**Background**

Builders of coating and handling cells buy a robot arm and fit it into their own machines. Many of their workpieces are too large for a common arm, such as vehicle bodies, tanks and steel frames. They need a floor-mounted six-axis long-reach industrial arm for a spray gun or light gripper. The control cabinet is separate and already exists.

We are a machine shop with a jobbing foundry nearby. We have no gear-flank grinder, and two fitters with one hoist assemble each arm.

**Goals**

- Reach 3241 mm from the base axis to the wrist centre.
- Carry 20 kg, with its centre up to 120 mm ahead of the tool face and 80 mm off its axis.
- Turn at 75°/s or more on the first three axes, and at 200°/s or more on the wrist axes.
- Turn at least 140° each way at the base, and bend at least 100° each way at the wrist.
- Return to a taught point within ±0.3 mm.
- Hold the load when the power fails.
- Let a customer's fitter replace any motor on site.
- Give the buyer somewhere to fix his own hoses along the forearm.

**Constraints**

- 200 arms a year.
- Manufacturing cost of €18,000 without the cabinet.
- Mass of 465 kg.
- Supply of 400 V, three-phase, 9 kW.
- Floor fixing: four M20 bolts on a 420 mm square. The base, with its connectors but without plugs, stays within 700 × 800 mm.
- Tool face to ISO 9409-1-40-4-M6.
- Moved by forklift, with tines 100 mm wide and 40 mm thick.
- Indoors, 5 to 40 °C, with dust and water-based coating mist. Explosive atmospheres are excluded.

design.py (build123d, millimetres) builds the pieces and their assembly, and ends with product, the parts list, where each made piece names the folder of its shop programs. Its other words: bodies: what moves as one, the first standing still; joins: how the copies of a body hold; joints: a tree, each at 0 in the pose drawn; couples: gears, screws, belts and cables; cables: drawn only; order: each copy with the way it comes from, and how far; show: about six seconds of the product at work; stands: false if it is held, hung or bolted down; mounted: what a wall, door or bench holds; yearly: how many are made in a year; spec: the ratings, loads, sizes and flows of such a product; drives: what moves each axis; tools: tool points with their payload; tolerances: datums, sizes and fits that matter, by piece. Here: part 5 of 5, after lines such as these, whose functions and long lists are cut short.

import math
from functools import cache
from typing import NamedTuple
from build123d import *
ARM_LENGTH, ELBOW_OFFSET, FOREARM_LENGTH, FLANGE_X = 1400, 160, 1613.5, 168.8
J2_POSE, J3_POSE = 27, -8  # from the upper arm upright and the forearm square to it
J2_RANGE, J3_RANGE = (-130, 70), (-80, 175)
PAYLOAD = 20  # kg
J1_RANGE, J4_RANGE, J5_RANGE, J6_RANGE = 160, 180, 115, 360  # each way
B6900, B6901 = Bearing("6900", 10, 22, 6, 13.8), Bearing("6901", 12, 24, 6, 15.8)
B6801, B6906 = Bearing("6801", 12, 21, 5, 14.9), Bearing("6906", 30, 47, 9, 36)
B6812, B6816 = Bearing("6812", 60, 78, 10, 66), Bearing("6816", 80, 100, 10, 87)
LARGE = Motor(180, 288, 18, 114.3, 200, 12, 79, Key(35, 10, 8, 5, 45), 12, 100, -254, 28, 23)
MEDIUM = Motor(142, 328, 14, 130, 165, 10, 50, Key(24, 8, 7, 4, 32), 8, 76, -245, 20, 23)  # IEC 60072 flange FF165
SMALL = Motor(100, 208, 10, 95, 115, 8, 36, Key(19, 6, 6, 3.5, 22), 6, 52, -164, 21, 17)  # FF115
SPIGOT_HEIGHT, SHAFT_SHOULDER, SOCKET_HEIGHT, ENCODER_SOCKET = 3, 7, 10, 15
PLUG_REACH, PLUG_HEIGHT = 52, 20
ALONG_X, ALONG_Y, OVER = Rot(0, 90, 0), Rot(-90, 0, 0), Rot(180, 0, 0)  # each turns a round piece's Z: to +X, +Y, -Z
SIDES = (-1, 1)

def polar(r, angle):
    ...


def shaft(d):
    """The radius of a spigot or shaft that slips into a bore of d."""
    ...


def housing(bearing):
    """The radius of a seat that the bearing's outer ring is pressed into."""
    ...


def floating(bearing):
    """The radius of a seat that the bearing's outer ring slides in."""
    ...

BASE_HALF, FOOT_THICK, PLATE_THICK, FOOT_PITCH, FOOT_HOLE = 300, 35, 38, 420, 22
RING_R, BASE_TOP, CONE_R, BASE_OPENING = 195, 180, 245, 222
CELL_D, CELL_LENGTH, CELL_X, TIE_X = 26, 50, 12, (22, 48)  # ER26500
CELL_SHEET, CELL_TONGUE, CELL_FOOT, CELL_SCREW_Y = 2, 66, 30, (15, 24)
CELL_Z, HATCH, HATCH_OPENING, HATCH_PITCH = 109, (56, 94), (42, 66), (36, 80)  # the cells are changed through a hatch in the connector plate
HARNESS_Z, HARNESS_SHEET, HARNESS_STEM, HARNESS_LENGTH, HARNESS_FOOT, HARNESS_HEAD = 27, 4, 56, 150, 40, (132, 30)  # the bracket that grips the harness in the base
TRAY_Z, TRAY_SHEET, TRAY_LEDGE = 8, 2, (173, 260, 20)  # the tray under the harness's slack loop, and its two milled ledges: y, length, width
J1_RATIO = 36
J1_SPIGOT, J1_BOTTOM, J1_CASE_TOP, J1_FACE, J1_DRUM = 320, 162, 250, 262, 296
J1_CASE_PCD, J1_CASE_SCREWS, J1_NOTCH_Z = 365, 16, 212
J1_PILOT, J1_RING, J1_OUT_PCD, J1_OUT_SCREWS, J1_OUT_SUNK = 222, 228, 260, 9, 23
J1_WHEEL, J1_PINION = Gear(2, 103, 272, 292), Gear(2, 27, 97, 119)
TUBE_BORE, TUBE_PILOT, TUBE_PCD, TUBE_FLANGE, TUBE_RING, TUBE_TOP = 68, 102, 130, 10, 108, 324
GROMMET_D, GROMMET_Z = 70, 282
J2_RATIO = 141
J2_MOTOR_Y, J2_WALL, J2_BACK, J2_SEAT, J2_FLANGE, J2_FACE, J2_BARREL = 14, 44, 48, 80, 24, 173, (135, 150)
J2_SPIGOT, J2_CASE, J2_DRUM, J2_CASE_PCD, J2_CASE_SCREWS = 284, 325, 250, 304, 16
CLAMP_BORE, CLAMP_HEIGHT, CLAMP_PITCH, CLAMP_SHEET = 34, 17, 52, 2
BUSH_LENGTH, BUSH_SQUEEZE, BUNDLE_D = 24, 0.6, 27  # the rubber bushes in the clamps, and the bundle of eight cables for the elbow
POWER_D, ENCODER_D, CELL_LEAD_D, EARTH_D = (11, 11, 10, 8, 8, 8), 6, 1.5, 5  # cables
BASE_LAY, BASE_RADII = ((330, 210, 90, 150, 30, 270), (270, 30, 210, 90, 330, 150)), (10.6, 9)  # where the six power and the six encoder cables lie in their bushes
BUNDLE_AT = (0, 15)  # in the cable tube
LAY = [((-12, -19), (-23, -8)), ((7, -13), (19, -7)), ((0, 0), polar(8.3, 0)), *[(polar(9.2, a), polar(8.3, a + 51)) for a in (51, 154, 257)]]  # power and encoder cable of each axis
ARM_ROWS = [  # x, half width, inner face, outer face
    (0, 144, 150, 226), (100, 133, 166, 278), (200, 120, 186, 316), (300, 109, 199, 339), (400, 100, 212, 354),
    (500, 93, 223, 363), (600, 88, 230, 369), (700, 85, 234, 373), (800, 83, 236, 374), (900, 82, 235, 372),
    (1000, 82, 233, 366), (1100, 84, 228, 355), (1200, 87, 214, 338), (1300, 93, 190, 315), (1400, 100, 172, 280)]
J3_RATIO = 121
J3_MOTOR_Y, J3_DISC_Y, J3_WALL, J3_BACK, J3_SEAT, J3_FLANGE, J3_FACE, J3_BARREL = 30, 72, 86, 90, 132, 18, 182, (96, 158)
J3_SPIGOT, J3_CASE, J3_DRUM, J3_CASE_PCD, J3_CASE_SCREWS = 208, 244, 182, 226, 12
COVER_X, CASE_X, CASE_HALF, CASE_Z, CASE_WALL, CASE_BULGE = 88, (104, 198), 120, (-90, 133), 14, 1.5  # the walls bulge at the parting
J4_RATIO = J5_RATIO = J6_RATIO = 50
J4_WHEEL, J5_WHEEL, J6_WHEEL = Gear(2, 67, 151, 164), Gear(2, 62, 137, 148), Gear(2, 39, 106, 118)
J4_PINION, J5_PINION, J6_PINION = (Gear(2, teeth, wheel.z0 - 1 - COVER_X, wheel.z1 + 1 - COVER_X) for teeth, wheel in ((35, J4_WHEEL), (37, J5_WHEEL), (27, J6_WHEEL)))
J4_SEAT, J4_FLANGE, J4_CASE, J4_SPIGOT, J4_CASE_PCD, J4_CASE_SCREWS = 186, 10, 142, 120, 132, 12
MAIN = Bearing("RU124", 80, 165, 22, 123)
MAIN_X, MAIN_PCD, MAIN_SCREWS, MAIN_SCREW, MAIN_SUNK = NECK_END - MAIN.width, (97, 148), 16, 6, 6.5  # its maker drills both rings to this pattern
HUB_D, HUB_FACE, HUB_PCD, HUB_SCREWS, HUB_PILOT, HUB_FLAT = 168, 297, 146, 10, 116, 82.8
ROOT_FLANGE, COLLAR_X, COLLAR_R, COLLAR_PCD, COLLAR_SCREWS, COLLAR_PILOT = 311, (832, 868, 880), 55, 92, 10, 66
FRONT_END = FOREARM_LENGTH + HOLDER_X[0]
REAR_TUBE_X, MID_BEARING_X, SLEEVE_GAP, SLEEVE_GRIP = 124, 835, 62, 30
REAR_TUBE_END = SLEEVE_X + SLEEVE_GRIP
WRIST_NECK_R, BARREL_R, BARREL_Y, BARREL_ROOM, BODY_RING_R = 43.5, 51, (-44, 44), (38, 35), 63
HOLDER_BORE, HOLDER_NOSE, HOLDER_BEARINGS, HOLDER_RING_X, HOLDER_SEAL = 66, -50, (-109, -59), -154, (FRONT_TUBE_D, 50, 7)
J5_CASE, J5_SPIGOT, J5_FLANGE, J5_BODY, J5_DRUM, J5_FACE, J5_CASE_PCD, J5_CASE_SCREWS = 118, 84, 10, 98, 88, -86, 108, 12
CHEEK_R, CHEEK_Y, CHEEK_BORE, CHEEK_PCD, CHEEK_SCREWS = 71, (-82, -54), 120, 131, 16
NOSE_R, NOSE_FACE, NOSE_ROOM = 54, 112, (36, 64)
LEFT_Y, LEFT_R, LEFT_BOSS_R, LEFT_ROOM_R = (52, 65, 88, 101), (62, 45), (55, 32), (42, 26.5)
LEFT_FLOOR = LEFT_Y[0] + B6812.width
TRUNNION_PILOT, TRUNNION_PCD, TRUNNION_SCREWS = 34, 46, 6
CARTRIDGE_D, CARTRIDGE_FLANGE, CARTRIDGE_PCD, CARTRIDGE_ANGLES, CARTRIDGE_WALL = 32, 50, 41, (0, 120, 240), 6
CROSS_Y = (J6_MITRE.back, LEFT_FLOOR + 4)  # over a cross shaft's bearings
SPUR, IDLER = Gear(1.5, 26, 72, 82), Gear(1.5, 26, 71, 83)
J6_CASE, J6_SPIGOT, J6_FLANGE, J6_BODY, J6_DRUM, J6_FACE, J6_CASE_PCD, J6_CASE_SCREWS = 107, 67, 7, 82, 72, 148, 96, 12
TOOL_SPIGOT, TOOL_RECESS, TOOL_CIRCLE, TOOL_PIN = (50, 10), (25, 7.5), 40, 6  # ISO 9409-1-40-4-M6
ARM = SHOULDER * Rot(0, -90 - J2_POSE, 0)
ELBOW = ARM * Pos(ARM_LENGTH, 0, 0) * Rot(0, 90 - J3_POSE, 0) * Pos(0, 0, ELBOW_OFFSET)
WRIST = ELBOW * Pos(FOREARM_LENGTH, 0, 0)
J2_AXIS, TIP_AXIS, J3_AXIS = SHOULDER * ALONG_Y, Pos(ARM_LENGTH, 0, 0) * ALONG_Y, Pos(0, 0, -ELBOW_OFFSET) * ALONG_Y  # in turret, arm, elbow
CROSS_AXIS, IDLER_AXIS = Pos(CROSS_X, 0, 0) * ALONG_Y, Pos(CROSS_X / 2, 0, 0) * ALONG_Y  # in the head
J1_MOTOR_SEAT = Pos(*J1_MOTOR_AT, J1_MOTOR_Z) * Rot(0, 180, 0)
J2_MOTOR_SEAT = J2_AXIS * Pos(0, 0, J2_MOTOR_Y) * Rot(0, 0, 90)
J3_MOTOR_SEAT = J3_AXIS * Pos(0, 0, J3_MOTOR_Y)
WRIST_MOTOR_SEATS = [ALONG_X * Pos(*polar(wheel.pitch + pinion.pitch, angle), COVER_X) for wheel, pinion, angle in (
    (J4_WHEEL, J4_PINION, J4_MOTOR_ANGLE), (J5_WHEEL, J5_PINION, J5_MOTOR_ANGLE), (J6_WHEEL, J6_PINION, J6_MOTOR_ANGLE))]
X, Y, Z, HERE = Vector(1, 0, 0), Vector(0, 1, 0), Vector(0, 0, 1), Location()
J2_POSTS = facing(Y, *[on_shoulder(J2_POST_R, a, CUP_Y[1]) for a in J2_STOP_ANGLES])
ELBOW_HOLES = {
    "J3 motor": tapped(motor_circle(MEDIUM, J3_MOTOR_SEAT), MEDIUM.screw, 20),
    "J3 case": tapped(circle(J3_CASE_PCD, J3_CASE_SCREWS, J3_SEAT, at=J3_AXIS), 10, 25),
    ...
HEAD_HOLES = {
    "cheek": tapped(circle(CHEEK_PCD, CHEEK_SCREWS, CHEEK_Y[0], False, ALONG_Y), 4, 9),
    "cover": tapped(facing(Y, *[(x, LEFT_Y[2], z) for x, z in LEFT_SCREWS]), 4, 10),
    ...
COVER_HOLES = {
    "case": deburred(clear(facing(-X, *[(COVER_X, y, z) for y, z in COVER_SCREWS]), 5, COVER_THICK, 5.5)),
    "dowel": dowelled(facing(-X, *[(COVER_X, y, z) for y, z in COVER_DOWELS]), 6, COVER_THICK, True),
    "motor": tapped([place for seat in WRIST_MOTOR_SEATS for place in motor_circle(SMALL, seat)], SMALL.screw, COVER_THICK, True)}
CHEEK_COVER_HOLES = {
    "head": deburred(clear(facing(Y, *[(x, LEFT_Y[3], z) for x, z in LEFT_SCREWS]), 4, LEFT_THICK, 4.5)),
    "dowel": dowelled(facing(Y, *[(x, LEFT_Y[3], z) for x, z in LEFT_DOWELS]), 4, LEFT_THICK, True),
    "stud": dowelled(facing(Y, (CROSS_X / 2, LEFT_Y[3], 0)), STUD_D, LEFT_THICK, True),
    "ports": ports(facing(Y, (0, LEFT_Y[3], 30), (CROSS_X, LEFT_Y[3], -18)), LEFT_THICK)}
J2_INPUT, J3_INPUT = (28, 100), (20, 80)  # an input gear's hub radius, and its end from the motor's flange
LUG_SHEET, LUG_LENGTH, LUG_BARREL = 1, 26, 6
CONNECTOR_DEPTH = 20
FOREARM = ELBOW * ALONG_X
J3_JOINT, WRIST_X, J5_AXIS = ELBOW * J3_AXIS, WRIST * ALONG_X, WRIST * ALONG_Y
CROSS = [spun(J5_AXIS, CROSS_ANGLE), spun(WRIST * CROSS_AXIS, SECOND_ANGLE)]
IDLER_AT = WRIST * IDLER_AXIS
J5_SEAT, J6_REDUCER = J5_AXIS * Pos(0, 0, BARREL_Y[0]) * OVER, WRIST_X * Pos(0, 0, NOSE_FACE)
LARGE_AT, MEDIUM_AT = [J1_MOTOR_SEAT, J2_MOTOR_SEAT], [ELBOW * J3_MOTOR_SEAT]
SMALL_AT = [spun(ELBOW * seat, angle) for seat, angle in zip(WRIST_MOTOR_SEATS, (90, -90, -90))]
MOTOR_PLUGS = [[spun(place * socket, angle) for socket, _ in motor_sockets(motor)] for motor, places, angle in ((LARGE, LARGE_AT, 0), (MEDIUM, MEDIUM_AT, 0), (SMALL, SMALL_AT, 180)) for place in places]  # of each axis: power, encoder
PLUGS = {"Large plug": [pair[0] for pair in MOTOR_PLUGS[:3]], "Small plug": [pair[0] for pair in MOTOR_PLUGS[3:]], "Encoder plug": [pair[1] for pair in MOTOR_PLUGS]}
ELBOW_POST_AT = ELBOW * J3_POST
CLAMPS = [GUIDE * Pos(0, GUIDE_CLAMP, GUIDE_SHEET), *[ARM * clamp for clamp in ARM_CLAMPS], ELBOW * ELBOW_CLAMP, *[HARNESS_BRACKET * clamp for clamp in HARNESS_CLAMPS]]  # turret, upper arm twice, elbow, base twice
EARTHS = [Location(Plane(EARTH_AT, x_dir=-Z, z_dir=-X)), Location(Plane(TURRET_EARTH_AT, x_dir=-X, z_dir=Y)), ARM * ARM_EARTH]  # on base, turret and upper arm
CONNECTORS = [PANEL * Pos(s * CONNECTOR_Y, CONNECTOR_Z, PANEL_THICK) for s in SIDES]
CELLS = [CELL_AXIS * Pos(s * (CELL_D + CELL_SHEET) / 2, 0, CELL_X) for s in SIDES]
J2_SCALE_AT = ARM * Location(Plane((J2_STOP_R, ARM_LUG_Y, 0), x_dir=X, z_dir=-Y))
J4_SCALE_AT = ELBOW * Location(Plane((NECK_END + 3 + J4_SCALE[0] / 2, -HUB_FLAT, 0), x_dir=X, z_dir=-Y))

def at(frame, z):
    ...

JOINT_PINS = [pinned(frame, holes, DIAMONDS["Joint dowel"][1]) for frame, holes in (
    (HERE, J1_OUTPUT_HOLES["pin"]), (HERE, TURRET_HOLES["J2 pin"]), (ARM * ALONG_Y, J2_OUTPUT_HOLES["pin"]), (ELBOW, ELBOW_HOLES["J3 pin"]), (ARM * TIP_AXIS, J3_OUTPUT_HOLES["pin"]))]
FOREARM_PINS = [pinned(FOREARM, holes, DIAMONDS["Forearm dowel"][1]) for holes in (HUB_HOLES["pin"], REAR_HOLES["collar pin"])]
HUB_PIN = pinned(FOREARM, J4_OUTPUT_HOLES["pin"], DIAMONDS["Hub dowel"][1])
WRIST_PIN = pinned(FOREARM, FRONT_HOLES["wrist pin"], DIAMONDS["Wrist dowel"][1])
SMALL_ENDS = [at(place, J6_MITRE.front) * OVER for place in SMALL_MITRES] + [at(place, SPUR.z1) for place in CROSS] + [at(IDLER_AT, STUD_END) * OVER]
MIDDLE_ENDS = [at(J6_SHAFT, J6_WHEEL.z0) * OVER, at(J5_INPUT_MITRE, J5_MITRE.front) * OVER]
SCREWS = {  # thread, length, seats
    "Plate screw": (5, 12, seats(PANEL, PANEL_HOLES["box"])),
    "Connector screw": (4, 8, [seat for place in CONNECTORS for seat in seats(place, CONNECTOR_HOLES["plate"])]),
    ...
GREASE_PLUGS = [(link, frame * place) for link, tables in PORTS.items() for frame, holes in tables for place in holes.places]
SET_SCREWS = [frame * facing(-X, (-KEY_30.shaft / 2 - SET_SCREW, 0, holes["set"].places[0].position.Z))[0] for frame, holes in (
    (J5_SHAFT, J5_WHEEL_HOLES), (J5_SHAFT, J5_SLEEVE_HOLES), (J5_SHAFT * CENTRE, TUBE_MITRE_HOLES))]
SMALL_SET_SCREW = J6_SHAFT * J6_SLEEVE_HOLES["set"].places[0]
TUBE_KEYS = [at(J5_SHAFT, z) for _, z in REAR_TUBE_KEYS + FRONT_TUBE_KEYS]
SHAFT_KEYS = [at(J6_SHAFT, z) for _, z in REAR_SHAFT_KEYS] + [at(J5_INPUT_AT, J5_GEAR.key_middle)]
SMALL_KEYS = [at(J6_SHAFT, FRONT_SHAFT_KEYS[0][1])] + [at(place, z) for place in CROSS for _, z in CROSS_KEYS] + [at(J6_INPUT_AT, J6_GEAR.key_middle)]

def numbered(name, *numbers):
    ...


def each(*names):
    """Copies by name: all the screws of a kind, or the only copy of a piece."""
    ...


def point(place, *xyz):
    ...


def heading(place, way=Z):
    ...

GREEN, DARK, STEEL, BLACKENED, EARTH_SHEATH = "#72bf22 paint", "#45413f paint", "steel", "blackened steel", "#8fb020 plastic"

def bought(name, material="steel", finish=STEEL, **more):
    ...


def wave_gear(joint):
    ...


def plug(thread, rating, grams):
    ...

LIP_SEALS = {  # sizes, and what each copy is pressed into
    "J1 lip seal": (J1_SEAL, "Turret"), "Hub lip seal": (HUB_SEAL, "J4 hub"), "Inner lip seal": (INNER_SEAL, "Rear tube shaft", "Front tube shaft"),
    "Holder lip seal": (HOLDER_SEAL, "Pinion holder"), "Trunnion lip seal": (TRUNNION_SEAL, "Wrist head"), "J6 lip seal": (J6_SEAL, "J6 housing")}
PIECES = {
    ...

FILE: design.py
    "Connector": bought("heavy-duty bulkhead connector 16B with coded modules, 500 V: 8 x 40 A, 20 x 16 A, 17 x 10 A and earth", "aluminium", "grey paint", grams=320),
    "Signal connector": bought("heavy-duty bulkhead connector 16B with coded insert, 250 V: 72 x 10 A", "aluminium", "grey paint", grams=300),
    "Large plug": plug(LARGE.socket, "6 poles, 630 V 30 A", 130), "Small plug": plug(SMALL.socket, "7 poles, 630 V 14 A", 70), "Encoder plug": plug(ENCODER_SOCKET, "12 poles, 63 V 3 A", 45)}


def motor(size, k):
    """All that stands still in the k-th motor of that size."""
    return [f"{size} motor {part}-{k}" for part in ("frame", "stator", "brake", "encoder", "encoder board")] + numbered(f"{size} motor bearing", 2 * k - 1, 2 * k)


def inner(b, *numbers):
    return numbered(f"Bearing {b.name} inner ring", *numbers)


def outer(b, *numbers):
    return numbered(f"Bearing {b.name} outer ring", *numbers)


def small_end(*numbers):
    return numbered("Small end washer", *numbers) + numbered("Small end screw", *numbers)


def grease_plugs(link):
    return [f"Grease plug-{k + 1}" for k, (on, _) in enumerate(GREASE_PLUGS) if on == link]


def all_of(names, *numbers):
    return [copy for name in names for copy in numbered(name, *numbers)]


CLAMP, EARTHING = ("Cable clamp", "Elbow bush"), ("Earth lug", "Earth screw")
BODIES = {
    "base": ["Base-1"],
    "turret": each("Turret", "J1 reducer output", "Cable tube", "Cable tube screw", "Cable tube O-ring", "Tube grommet", "J1 O-ring", "Circlip", "J1 lip seal", "Turret screw", "Large motor screw", "J2 reducer case",
                   "J2 case O-ring", "J2 case screw", "Cable bracket", "Cable bracket screw", "Post screw") + motor("Large", 1) + motor("Large", 2) + inner(B6816, 1, 2) + all_of(CLAMP, 1) + all_of(EARTHING, 2)
    + all_of(("Large motor O-ring", "Clamp screw", "Stop post", "Buffer ring", "Large plug", "Encoder plug", "Joint dowel"), 1, 2) + grease_plugs("turret"),
    "upper arm": each("Upper arm", "J2 reducer output", "J2 output O-ring", "Shoulder screw", "J2 zero scale", "J3 reducer output", "J3 output O-ring", "Elbow screw")
    + all_of(CLAMP, 2, 3) + numbered("Elbow clamp screw", 1, 2, 3, 4) + all_of(EARTHING, 3) + numbered("Joint dowel", 3, 5),
    "elbow": each("Elbow housing", "J3 reducer case", "J3 case O-ring", "J3 case screw", "Medium motor O-ring", "Medium motor screw", "Gear case cover", "Gear case screw", "Small motor screw", "J4 circular spline",
                  "J4 case screw", "Main bearing outer ring", "Main bearing screw", "Elbow stop post", "Elbow buffer ring", "Elbow post screw", "Large plug-3", "Joint dowel-4")
    + motor("Medium", 1) + motor("Small", 1) + motor("Small", 2) + motor("Small", 3) + all_of(CLAMP, 4) + numbered("Elbow clamp screw", 5, 6)
    + all_of(("Small motor O-ring", "Small plug"), 1, 2, 3) + each("Gear case dowel", "Gear case diamond dowel") + numbered("Encoder plug", 3, 4, 5, 6) + grease_plugs("elbow"),
    "forearm": each("J4 hub", "Hub lip seal", "J4 flexspline", "Main bearing inner ring", "Hub screw", "Hub dowel", "J4 zero scale", "Rear forearm", "Forearm screw", "Front forearm", "Collar screw", "Pinion holder", "Holder O-ring",
                    "Holder lip seal", "Wrist body", "Wrist screw", "J5 circular spline", "J5 O-ring", "J5 case screw", "Trunnion", "Trunnion screw", "Wave spring-1")
    + outer(B6906, 2, 3, 4) + outer(B6900, 1, 2) + inner(B6812, 1) + numbered("Forearm dowel", 1, 2) + numbered("Wrist dowel", 1) + grease_plugs("forearm"),
    "head": each("Wrist head", "Trunnion lip seal", "J5 cover", "J5 flexspline", "Cheek screw", "J5 output screw", "Bearing cartridge", "Cartridge screw", "Cheek cover", "Cheek cover screw", "Idler stud", "J6 circular spline",
                 "J6 housing", "J6 O-ring", "J6 case screw", "J6 lip seal", "Wave spring-2") + outer(B6812, 1) + outer(B6900, 3, 4) + inner(B6801, 1, 2) + small_end(7) + each("Cheek dowel", "Cheek diamond dowel") + grease_plugs("head"),
    "flange": each("Tool flange", "J6 flexspline", "Tool flange screw"),
    "J1 input": each("J1 centre gear", "J1 wheel", "J1 wheel screw") + outer(B6816, 1, 2),
    "J1 rotor": each("Large motor rotor-1", "J1 pinion", "Large end screw-1"),
    "J2 rotor": each("Large motor rotor-2", "J2 input gear", "Large end screw-2"),
    "J3 rotor": each("Medium motor rotor", "J3 input gear", "J3 end screw"),
    **{f"J{k + 3} rotor": each(f"Small motor rotor-{k}", f"J{k + 3} pinion", f"Pinion washer-{k}", f"J{k + 3} end screw") for k in (1, 2, 3)},
    "J4 input": each("J4 wave generator", "J4 wheel", "J4 wheel screw") + outer(B6906, 1),
    "J5 shaft": each("Rear tube shaft", "Front tube shaft", "J5 coupling", "J5 spline O-ring", "J5 wheel", "J5 bevel pinion", "Tube shim") + inner(B6906, 1, 2, 3, 4) + outer(B6901, 1, 2, 3, 4)
    + all_of(("Tube key", "Set screw"), 1, 2, 3) + numbered("Inner lip seal", 1, 2),
    "J5 input": each("J5 wave generator", "J5 bevel gear", "Middle shim", "Shaft key-3", "Middle end washer-2", "Middle end screw-2"),
    "J6 shaft": each("Rear inner shaft", "Front inner shaft", "J6 coupling", "J6 spline O-ring", "J6 wheel", "J6 bevel gear-1", "Small shim-1", "Small key-1", "Small set screw", "Middle end washer-1", "Middle end screw-1")
    + inner(B6901, 1, 2, 3, 4) + numbered("Shaft key", 1, 2) + small_end(1),
    "first cross shaft": each("Cross shaft-1", "Cheek gear-1", "J6 bevel gear-2", "Small shim-2") + inner(B6900, 1, 2) + numbered("Small key", 2, 3) + small_end(2, 5),
    "idler": each("Idler gear") + outer(B6801, 1, 2),
    "second cross shaft": each("Cross shaft-2", "Cheek gear-2", "J6 bevel gear-3", "Small shim-3") + inner(B6900, 3, 4) + numbered("Small key", 4, 5) + small_end(3, 6),
    "J6 input": each("J6 wave generator", "J6 bevel gear-4", "Small shim-4", "Small key-6") + small_end(4)}

SEATED = {  # each bearing's shaft and housing; a floating ring is pressed to neither
    B6816: [("Cable tube-1", "J1 centre gear-1"), ("Cable tube-1", "J1 wheel-1")],
    B6906: [("Rear tube shaft-1", "J4 wheel-1"), ("Rear tube shaft-1",), *[("Front tube shaft-1", "Pinion holder-1")] * 2],
    B6901: [("Rear inner shaft-1", "Rear tube shaft-1"), ("Rear inner shaft-1",), ("Front inner shaft-1",), ("Front inner shaft-1", "Front tube shaft-1")],
    B6900: [("Cross shaft-1", "Trunnion-1"), ("Cross shaft-1",), ("Cross shaft-2", "Bearing cartridge-1"), ("Cross shaft-2",)],
    B6801: [("Idler stud-1", "Idler gear-1")] * 2,
    B6812: [(None, "Wrist head-1")]}
KEYED = {"Tube key": [*["Rear tube shaft-1"] * 2, "Front tube shaft-1"], "Shaft key": [*["Rear inner shaft-1"] * 2, "J5 wave generator-1"],
         "Small key": ["Front inner shaft-1", *["Cross shaft-1"] * 2, *["Cross shaft-2"] * 2, "J6 wave generator-1"]}
DOWELLED = {"Gear case dowel": ["Elbow housing-1"], "Gear case diamond dowel": ["Elbow housing-1"], "Cheek dowel": ["Wrist head-1"], "Cheek diamond dowel": ["Wrist head-1"],
            "Stop block dowel": ["Base-1"], "Forearm dowel": ["J4 hub-1", "Rear forearm-1"], "Wrist dowel": ["Front forearm-1"], "Hub dowel": ["J4 flexspline-1"],
            "Joint dowel": ["J1 reducer output-1", "Turret-1", "J2 reducer output-1", "Elbow housing-1", "J3 reducer output-1"]}  # the round ones, m6 in H7, are drawn size on size
CLAMPED = *numbered("Elbow bush", 1, 2, 3, 4), "Power bush-1", "Signal bush-1"
# Anaerobic sealant closes the flat joints of the gear case cover, the main bearing, the trunnion and the two wrist covers; it has no piece
JOINS = [
    *[[ring(b, k + 1)[0], seat, "press"] for b, pairs in SEATED.items() for k, pair in enumerate(pairs) for ring, seat in zip((inner, outer), pair) if seat],
    *[[f"{key}-{k + 1}", seat, "press"] for key, shafts in (KEYED | DOWELLED).items() for k, seat in enumerate(shafts)],
    *[[f"{seal}-{k + 1}", f"{seat}-1", "press"] for seal, (_, *pressed_into) in LIP_SEALS.items() for k, seat in enumerate(pressed_into)],
    ["Idler stud-1", "Cheek cover-1", "press"], ["Tube grommet-1", "Cable tube-1", "press"], ["Circlip-1", "Cable tube-1", "snap"],
    *[[bush, f"Cable clamp-{k + 1}", "clamp"] for k, bush in enumerate(CLAMPED)],
    ["J2 zero scale-1", "Upper arm-1", "glue"], ["J4 zero scale-1", "J4 hub-1", "glue"],
    *[[f"Cable tie-{k}", held, "tie"] for k in (1, 2) for held in ("Encoder cell-1", "Encoder cell-2", "Battery bracket-1")]]


def hinge(name, on, place, span=None, moves=None):
    return {"name": name, "type": "hinge", "on": on, "moves": moves or name, "at": point(place), "axis": heading(place), **({"range": span} if span else {})}


# The ranges are the controller's. The buffers of J1 to J3 stand 1 to 5 degrees beyond them; J4 to J6 have none.
JOINTS = [
    hinge("J1", "base", Pos(0, 0, J1_NOTCH_Z), [-J1_RANGE, J1_RANGE], "turret"),
    hinge("J2", "turret", at(J2_AXIS, J2_SEAT) * OVER, [end - J2_POSE for end in J2_RANGE], "upper arm"),
    hinge("J3", "upper arm", at(J3_JOINT, J3_SEAT) * OVER, [end - J3_POSE for end in J3_RANGE], "elbow"),
    hinge("J4", "elbow", at(FOREARM, MAIN_X + MAIN.width / 2), [-J4_RANGE, J4_RANGE], "forearm"),
    hinge("J5", "forearm", J5_AXIS * OVER, [-J5_RANGE, J5_RANGE], "head"),
    hinge("J6", "head", at(WRIST_X, J6_FACE - 14), [-J6_RANGE, J6_RANGE], "flange"),
    hinge("J1 input", "turret", Pos(0, 0, J1_FACE)), hinge("J1 rotor", "turret", J1_MOTOR_SEAT * OVER),
    hinge("J2 rotor", "turret", J2_MOTOR_SEAT * OVER), hinge("J3 rotor", "elbow", MEDIUM_AT[0] * OVER),
    hinge("J4 input", "elbow", at(FOREARM, J4_SEAT)), *[hinge(f"J{k + 4} rotor", "elbow", place) for k, place in enumerate(SMALL_AT)],
    hinge("J5 input", "forearm", J5_SEAT), hinge("J5 shaft", "elbow", at(FOREARM, MID_BEARING_X)),
    hinge("J6 input", "head", J6_REDUCER), hinge("second cross shaft", "head", at(CROSS[1], CROSS_Y[1])), hinge("idler", "head", at(IDLER_AT, IDLER.z1)),
    hinge("first cross shaft", "head", at(CROSS[0], CROSS_Y[1])), hinge("J6 shaft", "elbow", at(FOREARM, REAR_TUBE_END))]


def couple(follows, drive, ratio, *between, **more):
    return {"follows": follows, "drive": drive, "ratio": ratio, "between": each(*between), **more}


# The wrist is a differential: the J5 shaft also turns with J4, and the J6 shaft with J4 and J5, and the controller adds these turns.
COUPLES = [
    couple("J1 input", "J1", J1_RATIO, "J1 centre gear", "J1 reducer output", unit=True),
    couple("J1 rotor", "J1 input", -J1_WHEEL.teeth / J1_PINION.teeth, "J1 pinion", "J1 wheel"),
    couple("J2 rotor", "J2", J2_RATIO, "J2 input gear", "J2 reducer output", unit=True),
    couple("J3 rotor", "J3", -J3_RATIO, "J3 input gear", "J3 reducer output", unit=True),
    couple("J4 input", "J4", -J4_RATIO, "J4 wave generator", "J4 flexspline", unit=True),
    couple("J4 rotor", "J4 input", -J4_WHEEL.teeth / J4_PINION.teeth, "J4 pinion", "J4 wheel"),
    couple("J5 input", "J5", -J5_RATIO, "J5 wave generator", "J5 flexspline", unit=True),
    couple("J5 shaft", "J5 input", 1, "J5 bevel pinion", "J5 bevel gear"),
    couple("J5 rotor", "J5 shaft", -J5_WHEEL.teeth / J5_PINION.teeth, "J5 pinion", "J5 wheel"),
    couple("J6 input", "J6", -J6_RATIO, "J6 wave generator", "J6 flexspline", unit=True),
    couple("second cross shaft", "J6 input", -1, "J6 bevel gear-3", "J6 bevel gear-4"),
    couple("idler", "second cross shaft", -SPUR.teeth / IDLER.teeth, "Idler gear", "Cheek gear-2"),
    couple("first cross shaft", "idler", -IDLER.teeth / SPUR.teeth, "Cheek gear-1", "Idler gear"),
    couple("J6 shaft", "first cross shaft", 1, "J6 bevel gear-1", "J6 bevel gear-2"),
    couple("J6 rotor", "J6 shaft", -J6_WHEEL.teeth / J6_PINION.teeth, "J6 pinion", "J6 wheel")]


def drive(joint, size, k, rated, peak, speed, **more):
    return {"joint": joint, "by": [f"{size} motor stator-{k}", f"{size} motor rotor-{k}"], "rated": rated, "peak": peak, "speed": speed, "brake": True, **more}


DRIVES = [  # the lesser of the reducer's rating and the motor's torque through its gearing
    drive("J1", "Large", 1, 1960, 4900, 100), drive("J2", "Large", 2, 3130, 7840, 85), drive("J3", "Medium", 1, 1060, 2690, 100),
    drive("J4", "Small", 1, 76, 216, 240), drive("J5", "Small", 2, 76, 216, 240, **{"with": "J4"}), drive("J6", "Small", 3, 39, 98, 335, **{"with": "J5"})]

# The harness. The cabinet feeds the power connector (Connector-1) and the signal connector.
#   3 x 400 V from its six servo drives: J1 and J2 11 A each (30 A peak), J3 6 A (17 A), J4 to J6 2 A each (6 A), each with earth and screen in its motor's power cable.
#   The cabinet holds the breakers and fuses. A 6 mm2 lead bonds the power connector's earth to the base; the motors' earths bond turret and elbow, and a second lead bonds the upper arm.
#   24 V DC, 4 A from its brake outputs: a pair in each power cable. The stop circuit in the cabinet cuts the drives and this rail, so the brakes close.
#   5 V DC, 1 A from the drives' encoder inputs, with the serial data pair: each motor's encoder cable.
#   3.6 V, 0.2 mA from the two cells, each behind its fuse and diode, through the signal connector and the encoder cables: it keeps the turn counts.
# The harness is gripped on both sides of each joint: in the base, in the cable tube, on the turret, at both ends of the upper arm and on the elbow; the plugs grip its ends.

def station(body, frame, spot, way=None):
    return body, Vector(point(frame, *spot)), way and Vector(heading(frame, Vector(way).normalized()))


def aimed(stations):
    """Where a station has no direction, the cable runs from the one before toward the one after."""
    spots = [spot for _, spot, _ in stations]
    return [(body, spot, way or ((spot - spots[k - 1]).normalized() + (spots[k + 1] - spot).normalized()).normalized()) for k, (body, spot, way) in enumerate(stations)]


def beside(stations, offset):
    """A cable that lies off the middle of a bundle, without twist."""
    offset, last, shifted = Vector(*offset), Z, []
    for body, spot, way in stations:
        offset -= (last + way) * (offset.dot(way) / (1 + last.dot(way)))
        shifted.append((body, spot + offset, way))
        last = way
    return shifted


def gripped(body, clamp, way=1):
    """Through a clamp's bush."""
    return [station(body, clamp, (0, way * s * BUSH_LENGTH / 2, CLAMP_HEIGHT), Y * way) for s in SIDES]


# Between the base's clamps and the cable tube the harness lies in a loose loop, so that J1 twists no cable by more than 160 degrees a metre
LOOP_Z = TRAY_Z + 21
LOOP = [  # x, y, height over the lowest, course, slope
    (-70, -100, 2, -35, 0), (30, -125, 0, 5, 0), (130, -85, 0, 45, 0), (168, 0, 0, 90, 0), (125, 88, 0, 140, 0), (5, 128, 0, 180, 0), (-76, 89, 4, 242, 0.1), (-64, 5, 43, 322, 0.5)]
ROUND_THE_BASE = [station("base", HERE, (x, y, LOOP_Z + z), (*polar(1, course), slope)) for x, y, z, course, slope in LOOP] + [station("turret", HERE, (0, 0, J1_BOTTOM - TUBE_FLANGE), Z)]
UP_THE_ARM = aimed([
    station("turret", HERE, (*BUNDLE_AT, TUBE_TOP), Z), station("turret", HERE, (8, 62, 398)), station("turret", HERE, (66, 144, 388)),
    *gripped("turret", CLAMPS[0]), station("turret", HERE, (150, 325, 420)), station("upper arm", ARM, (-50, 310, 10)),
    *gripped("upper arm", CLAMPS[1]), station("upper arm", ARM, (190, 250, 0)),
    *[station("upper arm", ARM, (x, (near + far) / 2, 0)) for x, _, near, far in ARM_ROWS[3:13:2]],
    station("upper arm", ARM, (1290, 254, 0)), *gripped("upper arm", CLAMPS[2]), station("upper arm", ARM, (1440, 305, 0), Y),
    station("elbow", ELBOW, (115, 345, -70)), station("elbow", ELBOW, (222, 235, -20), (0.2, -1, 0.2))])
PAST_THE_CASE = gripped("elbow", CLAMPS[3], -1)
BEHIND_THE_MOTORS = [station("elbow", ELBOW, spot, -X) for spot in ((70, 135, 4), (-110, 52, -14))]
UNDER_THE_CASE = [(28, 88, -6), (42, 36, -42), (74, 0, -92), (91, -70, -132)], [(12, 84, -14), (30, 30, -56), (62, -12, -102), (88, -76, -160)]  # the J3 motor's two cables


def motor_cable(axis, signal):
    """From its connector, up the cable tube and on to the motor's plug."""
    plug_end = MOTOR_PLUGS[axis][signal] * Pos(PLUG_REACH, 0, PLUG_HEIGHT + 1)
    lay, apart = LAY[axis][signal], 16 * signal
    x, y = lay if axis < 2 else (lay[0] + BUNDLE_AT[0], lay[1] + BUNDLE_AT[1])
    across, up = polar(BASE_RADII[signal], BASE_LAY[signal][axis])
    run = [station("base", CONNECTORS[signal], (7 * SIDES[axis % 2], 22 * (axis // 2 - 1), -CONNECTOR_DEPTH), -Z),
           *[station("base", CLAMPS[4 + signal], (across, s * BUSH_LENGTH / 2, CLAMP_HEIGHT + up), Y) for s in SIDES], *beside(ROUND_THE_BASE[::-1], (x, y))[::-1]]
    if axis == 0:
        run += [station("turret", HERE, (x, y, TUBE_TOP), Z), *[station("turret", HERE, spot) for spot in ((-55, apart - 16, 392), (-140, apart - 18, 430), (-170 + apart, -105 + 2.5 * apart, 490))]]
    elif axis == 1:
        run += [station("turret", HERE, (x, y, GROMMET_Z + BUSH_LENGTH), Z), *[station("turret", HERE, spot) for spot in ((26 + 0.7 * apart, -53, 356), (85, -108 + apart, 352), (215 - 3.5 * apart, -92, 385))]]
    elif axis == 2:
        run += beside(UP_THE_ARM + PAST_THE_CASE + BEHIND_THE_MOTORS[:1], lay) + [station("elbow", ELBOW, spot) for spot in UNDER_THE_CASE[signal]]
    else:
        run += beside(UP_THE_ARM + PAST_THE_CASE + BEHIND_THE_MOTORS, lay)
        back, gap = Vector(heading(ELBOW, -X)), plug_end.position - run[-1][1]
        across = (gap - back * gap.dot(back)).normalized()
        run += [("elbow", run[-1][1] + back * (gap.dot(back) + 34) + across * 40, across), ("elbow", plug_end.position + (back - across) * 34, across)]
    run.append(station("turret" if axis < 2 else "elbow", plug_end, (0, 0, 0), -X))
    return cable(ENCODER_D if signal else POWER_D[axis], aimed(run))


def cell_lead(cell, side, pole):
    """Its loop lets the hatch come out."""
    lane = 2 * side + 4 * pole
    return cable(CELL_LEAD_D, aimed([station("base", cell, (0, 4 * pole, CELL_LENGTH), Z), station("base", HERE, (-273, -40 + lane, CELL_Z - 14 * side), -Y), station("base", HERE, (-280, -105 + lane, 130 + 2 * lane)),
                                     station("base", HERE, (-303, -80 + lane, 146 + lane)), station("base", CONNECTORS[1], (-lane, 34, -CONNECTOR_DEPTH), Z)]))


def earth_end(body, k, way):
    return station(body, EARTHS[k], (LUG_LENGTH, 0, LUG_BARREL / 2), X * way)


def earth_lead():
    """Its loop lets the connector plate come out."""
    loop = [station("base", HERE, spot) for spot in ((-285, 85, 142), (-318, 112, 128), (-329, 110, 70))]
    return cable(EARTH_D, aimed([station("base", CONNECTORS[0], (0, 34, -CONNECTOR_DEPTH), -Z), *loop, station("base", HERE, (-310, 110, 28), X), earth_end("base", 0, -1)]), EARTH_SHEATH)


def arm_earth_lead():
    """It follows the harness round J2."""
    return cable(EARTH_D, aimed([earth_end("turret", 1, 1), station("turret", HERE, (146, 140, 368), Y), station("turret", HERE, (150, 250, 368), Y), station("turret", HERE, (190, 320, 420)),
                                 station("upper arm", ARM, (-45, 290, 45)), earth_end("upper arm", 2, -1)]), EARTH_SHEATH)


def cable(d, stations, finish="black rubber"):
    return {"d": d, "finish": finish, "through": [[body, [round(v, 2) for v in spot], [round(v, 4) for v in way]] for body, spot, way in stations]}


CABLES = [motor_cable(axis, signal) for axis in range(6) for signal in (0, 1)] + [cell_lead(cell, side, pole) for cell, side in zip(CELLS, SIDES) for pole in SIDES] + [earth_lead(), arm_earth_lead()]


def put(copies, frame=HERE, way=Z, travel=40):
    """A step: these copies come from that way of a frame."""
    return {"put": each(*copies) if isinstance(copies, list) else [copies] if copies[0] == "@" else each(copies), "from": heading(frame, way), "travel": travel}

def first(*copies):
    return {"put": each(*copies)}


def group(name, *steps):
    return {"group": name, "steps": list(steps)}


def driven(name, *numbers):
    """Like screws, along their axis: all of them, or those of these numbers."""
    _, length, places = SCREWS[name]
    return put(numbered(name, *numbers) if numbers else name, places[numbers[0] - 1 if numbers else 0], travel=length + 16)


def bearing(b, k, frame, way, travel=0):
    return put(inner(b, k) + outer(b, k), frame, way, travel or 3 * b.width)


def keys(name, places, *numbers):
    return [put(f"{name}-{k}", places[k - 1], X, 10) for k in numbers]


def washer(size, places, k):
    return [put(f"{size} end washer-{k}", places[k - 1], travel=5), driven(f"{size} end screw", k)]


def whole_motor(size, k):
    return first(*motor(size, k), f"{size} motor rotor-{k}")


def motor_seal(size, k, place):
    return put(f"{size} motor O-ring-{k}", place, -Z, 20)


def dowel(name, places, k):
    return put(f"{name} dowel-{k}", places[k - 1], travel=30)


def post_steps(post, ring, screw, k, place):
    return [put(f"{post}-{k}", place, travel=60), put(f"{ring}-{k}", place, travel=45), driven(screw, k)]


def clamp_steps(k, screws):
    clamp = CLAMPS[k - 1]
    return [put(CLAMPED[k - 1], clamp, travel=10), put(f"Cable clamp-{k}", clamp), screws]


def earth_steps(k):
    return [put(f"Earth lug-{k}", EARTHS[k - 1], travel=70), driven("Earth screw", k)]


def cross_shaft(k, housing):
    """A cross shaft goes into its housing between its bearings, then takes its shim, its keys and its bevel gear."""
    place = CROSS[k - 1]
    return [first(housing), bearing(B6900, 2 * k - 1, place, -Z), put(f"Cross shaft-{k}", place, travel=70), put(f"Wave spring-{k}", place, travel=30), bearing(B6900, 2 * k, place, Z, 30), put(f"Small shim-{k + 1}", place, -Z, 20),
            *keys("Small key", SMALL_KEYS, 2 * k, 2 * k + 1), put(f"J6 bevel gear-{k + 1}", place, -Z, 20), *washer("Small", SMALL_ENDS, k + 1)]


BASE_STEPS = [  # the base stands on trestles until the harness tray is on
    first("Base"),
    group("J1 reducer", first("J1 reducer case", "J1 reducer output", "J1 centre gear"), bearing(B6816, 1, HERE, -Z, 100), put("Cable tube O-ring", way=-Z), put("Cable tube", way=-Z, travel=180), driven("Cable tube screw"),
          dowel("Joint", JOINT_PINS, 1)),
    put("@J1 reducer"), driven("J1 case screw"), put("Stop block dowel"), put("J1 stop block", travel=120), driven("Stop block screw"),
    put("J1 wheel", travel=60), driven("J1 wheel screw"), bearing(B6816, 2, HERE, Z, 50), put("Circlip"), put("J1 O-ring", travel=70),
    group("turret", first("Turret"), put("J1 lip seal", way=-Z, travel=60)), put("@turret", travel=110), driven("Turret screw"),
    group("J1 motor", whole_motor("Large", 1), put("J1 pinion", way=-Z, travel=80), driven("Large end screw", 1)),
    motor_seal("Large", 1, J1_MOTOR_SEAT), put("@J1 motor", travel=130), driven("Large motor screw", 1, 2, 3, 4)]
SHOULDER_STEPS = [
    group("J2 reducer", first("J2 reducer case", "J2 reducer output"), put("J2 case O-ring", way=-Y, travel=60), dowel("Joint", JOINT_PINS, 3)),
    dowel("Joint", JOINT_PINS, 2), put("@J2 reducer", way=Y, travel=90), driven("J2 case screw"),
    group("J2 motor", whole_motor("Large", 2), put("J2 input gear", way=Y, travel=80), driven("Large end screw", 2)),
    motor_seal("Large", 2, J2_MOTOR_SEAT), put("@J2 motor", way=-Y, travel=200), driven("Large motor screw", 5, 6, 7, 8),
    put("Cable bracket", way=Y), driven("Cable bracket screw"), *earth_steps(2), put("J2 output O-ring", way=Y),
    *[step for k, place in enumerate(J2_POSTS) for step in post_steps("Stop post", "Buffer ring", "Post screw", k + 1, place)],
    group("upper arm", first("Upper arm"), put("J2 zero scale", J2_SCALE_AT)), put("@upper arm", way=Y, travel=150), driven("Shoulder screw"), *earth_steps(3)]
ELBOW_STEPS = [
    group("J3 reducer", first("J3 reducer case", "J3 reducer output"), put("J3 case O-ring", way=-Y, travel=60), dowel("Joint", JOINT_PINS, 5)),
    group("J3 motor", whole_motor("Medium", 1), put("J3 input gear", way=Y, travel=60), driven("J3 end screw")),
    group("J4 reducer", first(*wave_gear("J4")), dowel("Hub", [HUB_PIN], 1)),
    group("J4 wheel", first("J4 wheel"), bearing(B6906, 1, FOREARM, Z)),
    group("J4 hub", first("J4 hub"), put("Hub lip seal", FOREARM), dowel("Forearm", FOREARM_PINS, 1), put("J4 zero scale", J4_SCALE_AT)),
    group("rear shafts", first("Rear tube shaft"), put("Inner lip seal-1", FOREARM, -Z), bearing(B6901, 1, FOREARM, -Z), put("Rear inner shaft", FOREARM, travel=800), bearing(B6901, 2, FOREARM, Z, 30),
          bearing(B6906, 2, FOREARM, Z, 70), *keys("Shaft key", SHAFT_KEYS, 2), put("J6 coupling", FOREARM), put("Small set screw", SMALL_SET_SCREW, travel=10),
          *keys("Tube key", TUBE_KEYS, 2), put("J5 coupling", FOREARM, travel=80), put("Set screw-2", SET_SCREWS[1], travel=10)),
    *[group(f"J{k + 3} motor", whole_motor("Small", k), put(f"J{k + 3} pinion", FOREARM), put(f"Pinion washer-{k}", FOREARM), driven(f"J{k + 3} end screw")) for k in (1, 2, 3)],
    group("elbow", first("Elbow housing"), dowel("Joint", JOINT_PINS, 4), put("@J3 reducer", way=Y, travel=100), driven("J3 case screw"),
          motor_seal("Medium", 1, MEDIUM_AT[0]), put("@J3 motor", way=-Y, travel=100), driven("Medium motor screw"),
          put("J3 output O-ring", way=Y), *post_steps("Elbow stop post", "Elbow buffer ring", "Elbow post screw", 1, ELBOW_POST_AT),
          put("@J4 reducer", FOREARM, -Z, 180), driven("J4 case screw"), put(["Main bearing outer ring", "Main bearing inner ring"], FOREARM), driven("Main bearing screw"),
          put("@J4 hub", FOREARM), driven("Hub screw"), put("@J4 wheel", FOREARM, -Z, 70), driven("J4 wheel screw"), put("Rear forearm", FOREARM), driven("Forearm screw"), dowel("Forearm", FOREARM_PINS, 2),
          put("@rear shafts", FOREARM, travel=780), *keys("Tube key", TUBE_KEYS, 1), put("J5 wheel", FOREARM, -Z, 60), put("Set screw-1", SET_SCREWS[0], travel=8),
          *keys("Shaft key", SHAFT_KEYS, 1), put("J6 wheel", FOREARM, -Z, 30), *washer("Middle", MIDDLE_ENDS, 1),
          put(["Gear case dowel", "Gear case diamond dowel"], FOREARM, -Z), {"put": ["Gear case cover-1"], "path": [point(Rot(ELBOW.orientation), *move) for move in ((-15, 0, 0), (0, 0, 240))]}, driven("Gear case screw"),
          *[step for k in (1, 2, 3) for step in (motor_seal("Small", k, SMALL_AT[k - 1]), put(f"@J{k + 3} motor", FOREARM, -Z, 90), driven("Small motor screw", *range(4 * k - 3, 4 * k + 1)))]),
    put("@elbow", way=-Y, travel=150), driven("Elbow screw")]
WRIST_STEPS = [
    group("front shafts", first("Pinion holder"), put("Holder O-ring", FOREARM, travel=120), bearing(B6906, 3, FOREARM, -Z, 90), put("Holder lip seal", FOREARM, -Z, 80), bearing(B6906, 4, FOREARM, Z),
          put("Front tube shaft", FOREARM, -Z, 180), put("Inner lip seal-2", FOREARM), bearing(B6901, 4, FOREARM, Z), put("Front inner shaft", FOREARM, -Z, 740), bearing(B6901, 3, FOREARM, -Z, 55),
          put("J5 spline O-ring", FOREARM, -Z, 90), put("J6 spline O-ring", FOREARM, -Z),
          put("Tube shim", FOREARM), put("Small shim-1", FOREARM), *keys("Tube key", TUBE_KEYS, 3), *keys("Small key", SMALL_KEYS, 1),
          put("J5 bevel pinion", FOREARM, travel=50), put("Set screw-3", SET_SCREWS[2], travel=20), put("J6 bevel gear-1", FOREARM, travel=20), *washer("Small", SMALL_ENDS, 1)),
    group("trunnion", *cross_shaft(1, "Trunnion")), group("cartridge", *cross_shaft(2, "Bearing cartridge")),
    group("cheek cover", first("Cheek cover"), put("Idler stud", way=-Y)),
    group("idler", first("Idler gear"), bearing(B6801, 1, IDLER_AT, -Z), bearing(B6801, 2, IDLER_AT, Z)),
    group("idler on its cover", {"put": ["@cheek cover"]}, put("@idler", way=-Y, travel=20), *washer("Small", SMALL_ENDS, 7)),
    group("J5 reducer", first(*wave_gear("J5")), put("J5 O-ring", way=Y), put("Middle shim", way=Y), *keys("Shaft key", SHAFT_KEYS, 3), put("J5 bevel gear", way=Y, travel=30), *washer("Middle", MIDDLE_ENDS, 2)),
    group("J6 reducer", first(*wave_gear("J6")), put("J6 O-ring", FOREARM, -Z), put("Small shim-4", FOREARM, -Z), *keys("Small key", SMALL_KEYS, 6), put("J6 bevel gear-4", FOREARM, -Z, 30), *washer("Small", SMALL_ENDS, 4)),
    group("J6 housing", first("J6 housing"), put("J6 lip seal", FOREARM)),
    group("head", first("Wrist head"), put("Trunnion lip seal", way=Y, travel=50), bearing(B6812, 1, HERE, Y, 50)),
    group("wrist", first("Wrist body"), put("@head", FOREARM, travel=140), put("@trunnion", way=Y, travel=90), driven("Trunnion screw"),
          put("@cartridge", way=Y, travel=90), driven("Cartridge screw"),
          *[step for k in (1, 2) for step in (put(f"Cheek gear-{k}", way=Y, travel=30), *washer("Small", SMALL_ENDS, k + 4))],
          put(["Cheek dowel", "Cheek diamond dowel"], way=Y), put("@idler on its cover", way=Y), driven("Cheek cover screw"),
          put("@J5 reducer", way=-Y, travel=80), driven("J5 case screw"), put("J5 cover", way=-Y), driven("J5 output screw"), driven("Cheek screw"),
          put("@J6 reducer", FOREARM), put("@J6 housing", FOREARM), driven("J6 case screw"), put("Tool flange", FOREARM), driven("Tool flange screw")),
    group("front forearm", first("Front forearm"), dowel("Wrist", [WRIST_PIN], 1), put("@front shafts", FOREARM, travel=560), put("@wrist", FOREARM, travel=180), *[driven("Wrist screw", k + 1) for k in range(COLLAR_SCREWS)]),
    put("@front forearm", FOREARM, travel=100), *[driven("Collar screw", k + 1) for k in range(COLLAR_SCREWS)]]
LAST_STEPS = [  # the harness is drawn up through the robot as the connector plate goes in, and its clamps close from the base upward; it has no step of its own
    *[put(f"Grease plug-{k + 1}", place, travel=120 if k == 1 else 12) for k, (_, place) in enumerate(GREASE_PLUGS)],
    *[step for k in (1, 2) for step in (put(f"J1 buffer-{k}", way=Y * SIDES[k - 1]), driven("Buffer screw", k))],
    put("Lashing block"), driven("Lashing block screw"), *earth_steps(1),
    group("connector plate", first("Connector plate"), put(["Connector", "Signal connector"], way=-X), driven("Connector screw"),
          put("Harness bracket", way=X, travel=20), driven("Harness bracket screw"), *clamp_steps(5, driven("Clamp screw", 3, 4)), *clamp_steps(6, driven("Clamp screw", 5, 6))),
    put("@connector plate", way=-X, travel=HARNESS_LENGTH + 20), driven("Plate screw"), put("Harness tray", way=-Z), driven("Tray screw"),
    put("Tube grommet", travel=50), *clamp_steps(1, driven("Clamp screw", 1, 2)), *[step for k in (1, 2, 3) for step in clamp_steps(k + 1, driven("Elbow clamp screw", 2 * k - 1, 2 * k))],
    *[put(f"{name}-{k + 1}", place, travel=12) for name, places in PLUGS.items() for k, place in enumerate(places)],
    group("battery hatch", first("Battery hatch"), put("Battery bracket", way=X), driven("Battery bracket screw"),
          put(numbered("Encoder cell", 1, 2), way=X, travel=60), *[{"put": [f"Cable tie-{k}"], "in_place": "tied"} for k in (1, 2)]),
    put("@battery hatch", way=-X, travel=CELL_TONGUE + 10), driven("Hatch screw")]


def register(axis, station, d, position, size="H7"):
    return {"at": point(axis, 0, 0, station), "d": round(d, 2), "size": size, "position": position, "ra": 1.6}


def toleranced(face, *registers):
    """A piece seats on that face, and the first of its registers is the second datum."""
    return {"general": "ISO 2768-mK", "datums": [point(*face), registers[0]["at"]], "features": list(registers)}


# Seats that carry one gear mesh or one reducer lie within 0.1 of each other, and J4's two are cut in one set-up; what is left along a bevel gear's axis, its shim takes up.
TOLERANCES = {
    "Base": toleranced((HERE, RING_R - 3, 0, BASE_TOP), register(HERE, BASE_TOP - 8, J1_SPIGOT, 0.2)),
    "Turret": toleranced((HERE, J1_OUT_PCD / 2, 0, J1_FACE), register(HERE, J1_FACE + 3, J1_PILOT, 0.08), register(J1_MOTOR_SEAT, 3, LARGE.spigot, 0.1),
                         register(J2_AXIS, J2_SEAT - 7, J2_SPIGOT, 0.08), register(J2_MOTOR_SEAT, 3, LARGE.spigot, 0.08)),
    "Upper arm": toleranced((ALONG_Y, J2_INPUT[0], 0, J2_FACE), register(ALONG_Y, J2_FACE - 6, J2_DRUM, 0.2), register(TIP_AXIS, J3_FACE - 8, J3_DRUM, 0.2)),
    "Elbow housing": toleranced((ALONG_X, MAIN_PCD[1] / 2, 0, MAIN_X), register(ALONG_X, MAIN_X + 10, MAIN.outside, 0.06), register(ALONG_X, J4_SEAT + 7, J4_SPIGOT, 0.06),
                                register(J3_AXIS, J3_SEAT - 7, J3_SPIGOT, 0.08), register(J3_MOTOR_SEAT, 3, MEDIUM.spigot, 0.08),
                                *[register(place, -5, 6, 0.05) for place in ELBOW_HOLES["dowel"].places]),
    "Gear case cover": toleranced((HERE, CASE_X[0], 0, 100), *[register(place, -8, 6, 0.05) for place in COVER_HOLES["dowel"].places], *[register(seat, 3, SMALL.spigot, 0.05) for seat in WRIST_MOTOR_SEATS]),
    "Rear forearm": toleranced((HERE, -HUB_PCD / 2, 0, HUB_FACE), register(HERE, HUB_FACE - 1.5, 2 * shaft(HUB_PILOT), 0.1, "h7"), register(HERE, COLLAR_X[1] - 8, COLLAR_PILOT, 0.1), register(HERE, MID_BEARING_X + 4, 2 * floating(B6906), 0.1, "H6")),
    "Front forearm": toleranced((HERE, -COLLAR_PCD / 2, 0, COLLAR_X[1]), register(HERE, COLLAR_X[1] - 1.5, 2 * shaft(COLLAR_PILOT), 0.1, "h7"), register(HERE, FRONT_END - 2.5, HOLDER_BORE, 0.1)),
    "Wrist body": toleranced((ALONG_Y, J5_CASE_PCD / 2, 0, BARREL_Y[0]), register(ALONG_Y, BARREL_Y[0] + 2, J5_SPIGOT, 0.05), register(ALONG_Y, BARREL_Y[1] - 4, TRUNNION_PILOT, 0.05), register(ALONG_X, HOLDER_RING_X, HOLDER_BORE, 0.05)),
    "Wrist head": toleranced((HERE, 0, LEFT_Y[2], LEFT_R[0] - 6), register(ALONG_Y, LEFT_FLOOR - 5, 2 * housing(B6812), 0.05, "H6"), register(CROSS_AXIS, LEFT_FLOOR - 10, CARTRIDGE_D, 0.05),
                             register(ALONG_Y, CHEEK_Y[0] + 5, CHEEK_BORE, 0.06), register(ALONG_X, NOSE_FACE - 5, J6_SPIGOT, 0.05), *[register(place, -4, 4, 0.05) for place in HEAD_HOLES["dowel"].places]),
    "Cheek cover": toleranced((HERE, 0, LEFT_Y[2], 0), *[register(place, -8, holes.d, 0.05) for holes in (CHEEK_COVER_HOLES["dowel"], CHEEK_COVER_HOLES["stud"]) for place in holes.places])}
TOOL_POINT = point(WRIST, FLANGE_X, 0, 0)

product = {
    "name": "Six-axis long-reach industrial robot arm",
    "yearly": 200,
    "pieces": PIECES, "bodies": BODIES, "joins": JOINS, "joints": JOINTS, "couples": COUPLES, "drives": DRIVES, "cables": CABLES, "tolerances": TOLERANCES,
    "order": BASE_STEPS + SHOULDER_STEPS + ELBOW_STEPS + WRIST_STEPS + LAST_STEPS,
    "tools": [{"on": "Tool flange-1", "at": TOOL_POINT, "payload_kg": PAYLOAD}],
    "stands": False, "mounted": ["Base-1"],
    "show": [
        {"move": {"J1": 50, "J2": -55, "J3": 10, "J5": -50}, "seconds": 1.5},
        {"move": {"J1": -40, "J2": -50, "J3": 5, "J4": 40, "J5": -60, "J6": 120}, "seconds": 2},
        {"move": {"J1": -30, "J2": -25, "J3": 45, "J4": -90, "J5": 70, "J6": -240}, "seconds": 1.8},
        {"move": {"J1": 0, "J2": 0, "J3": 0, "J4": 0, "J5": 0, "J6": 0}, "seconds": 1.3}],
    "spec": {"grams": 465000, "volts": 400, "watts": 9000, "loads": [{"on": "Tool flange-1", "newtons": round(9.81 * PAYLOAD), "at": TOOL_POINT}],
             "mates": [["Tool flange-1", f"PCD {TOOL_CIRCLE}"], ["Tool flange-1", "M6"], ["Base-1", f"holes {FOOT_PITCH}"]]}}
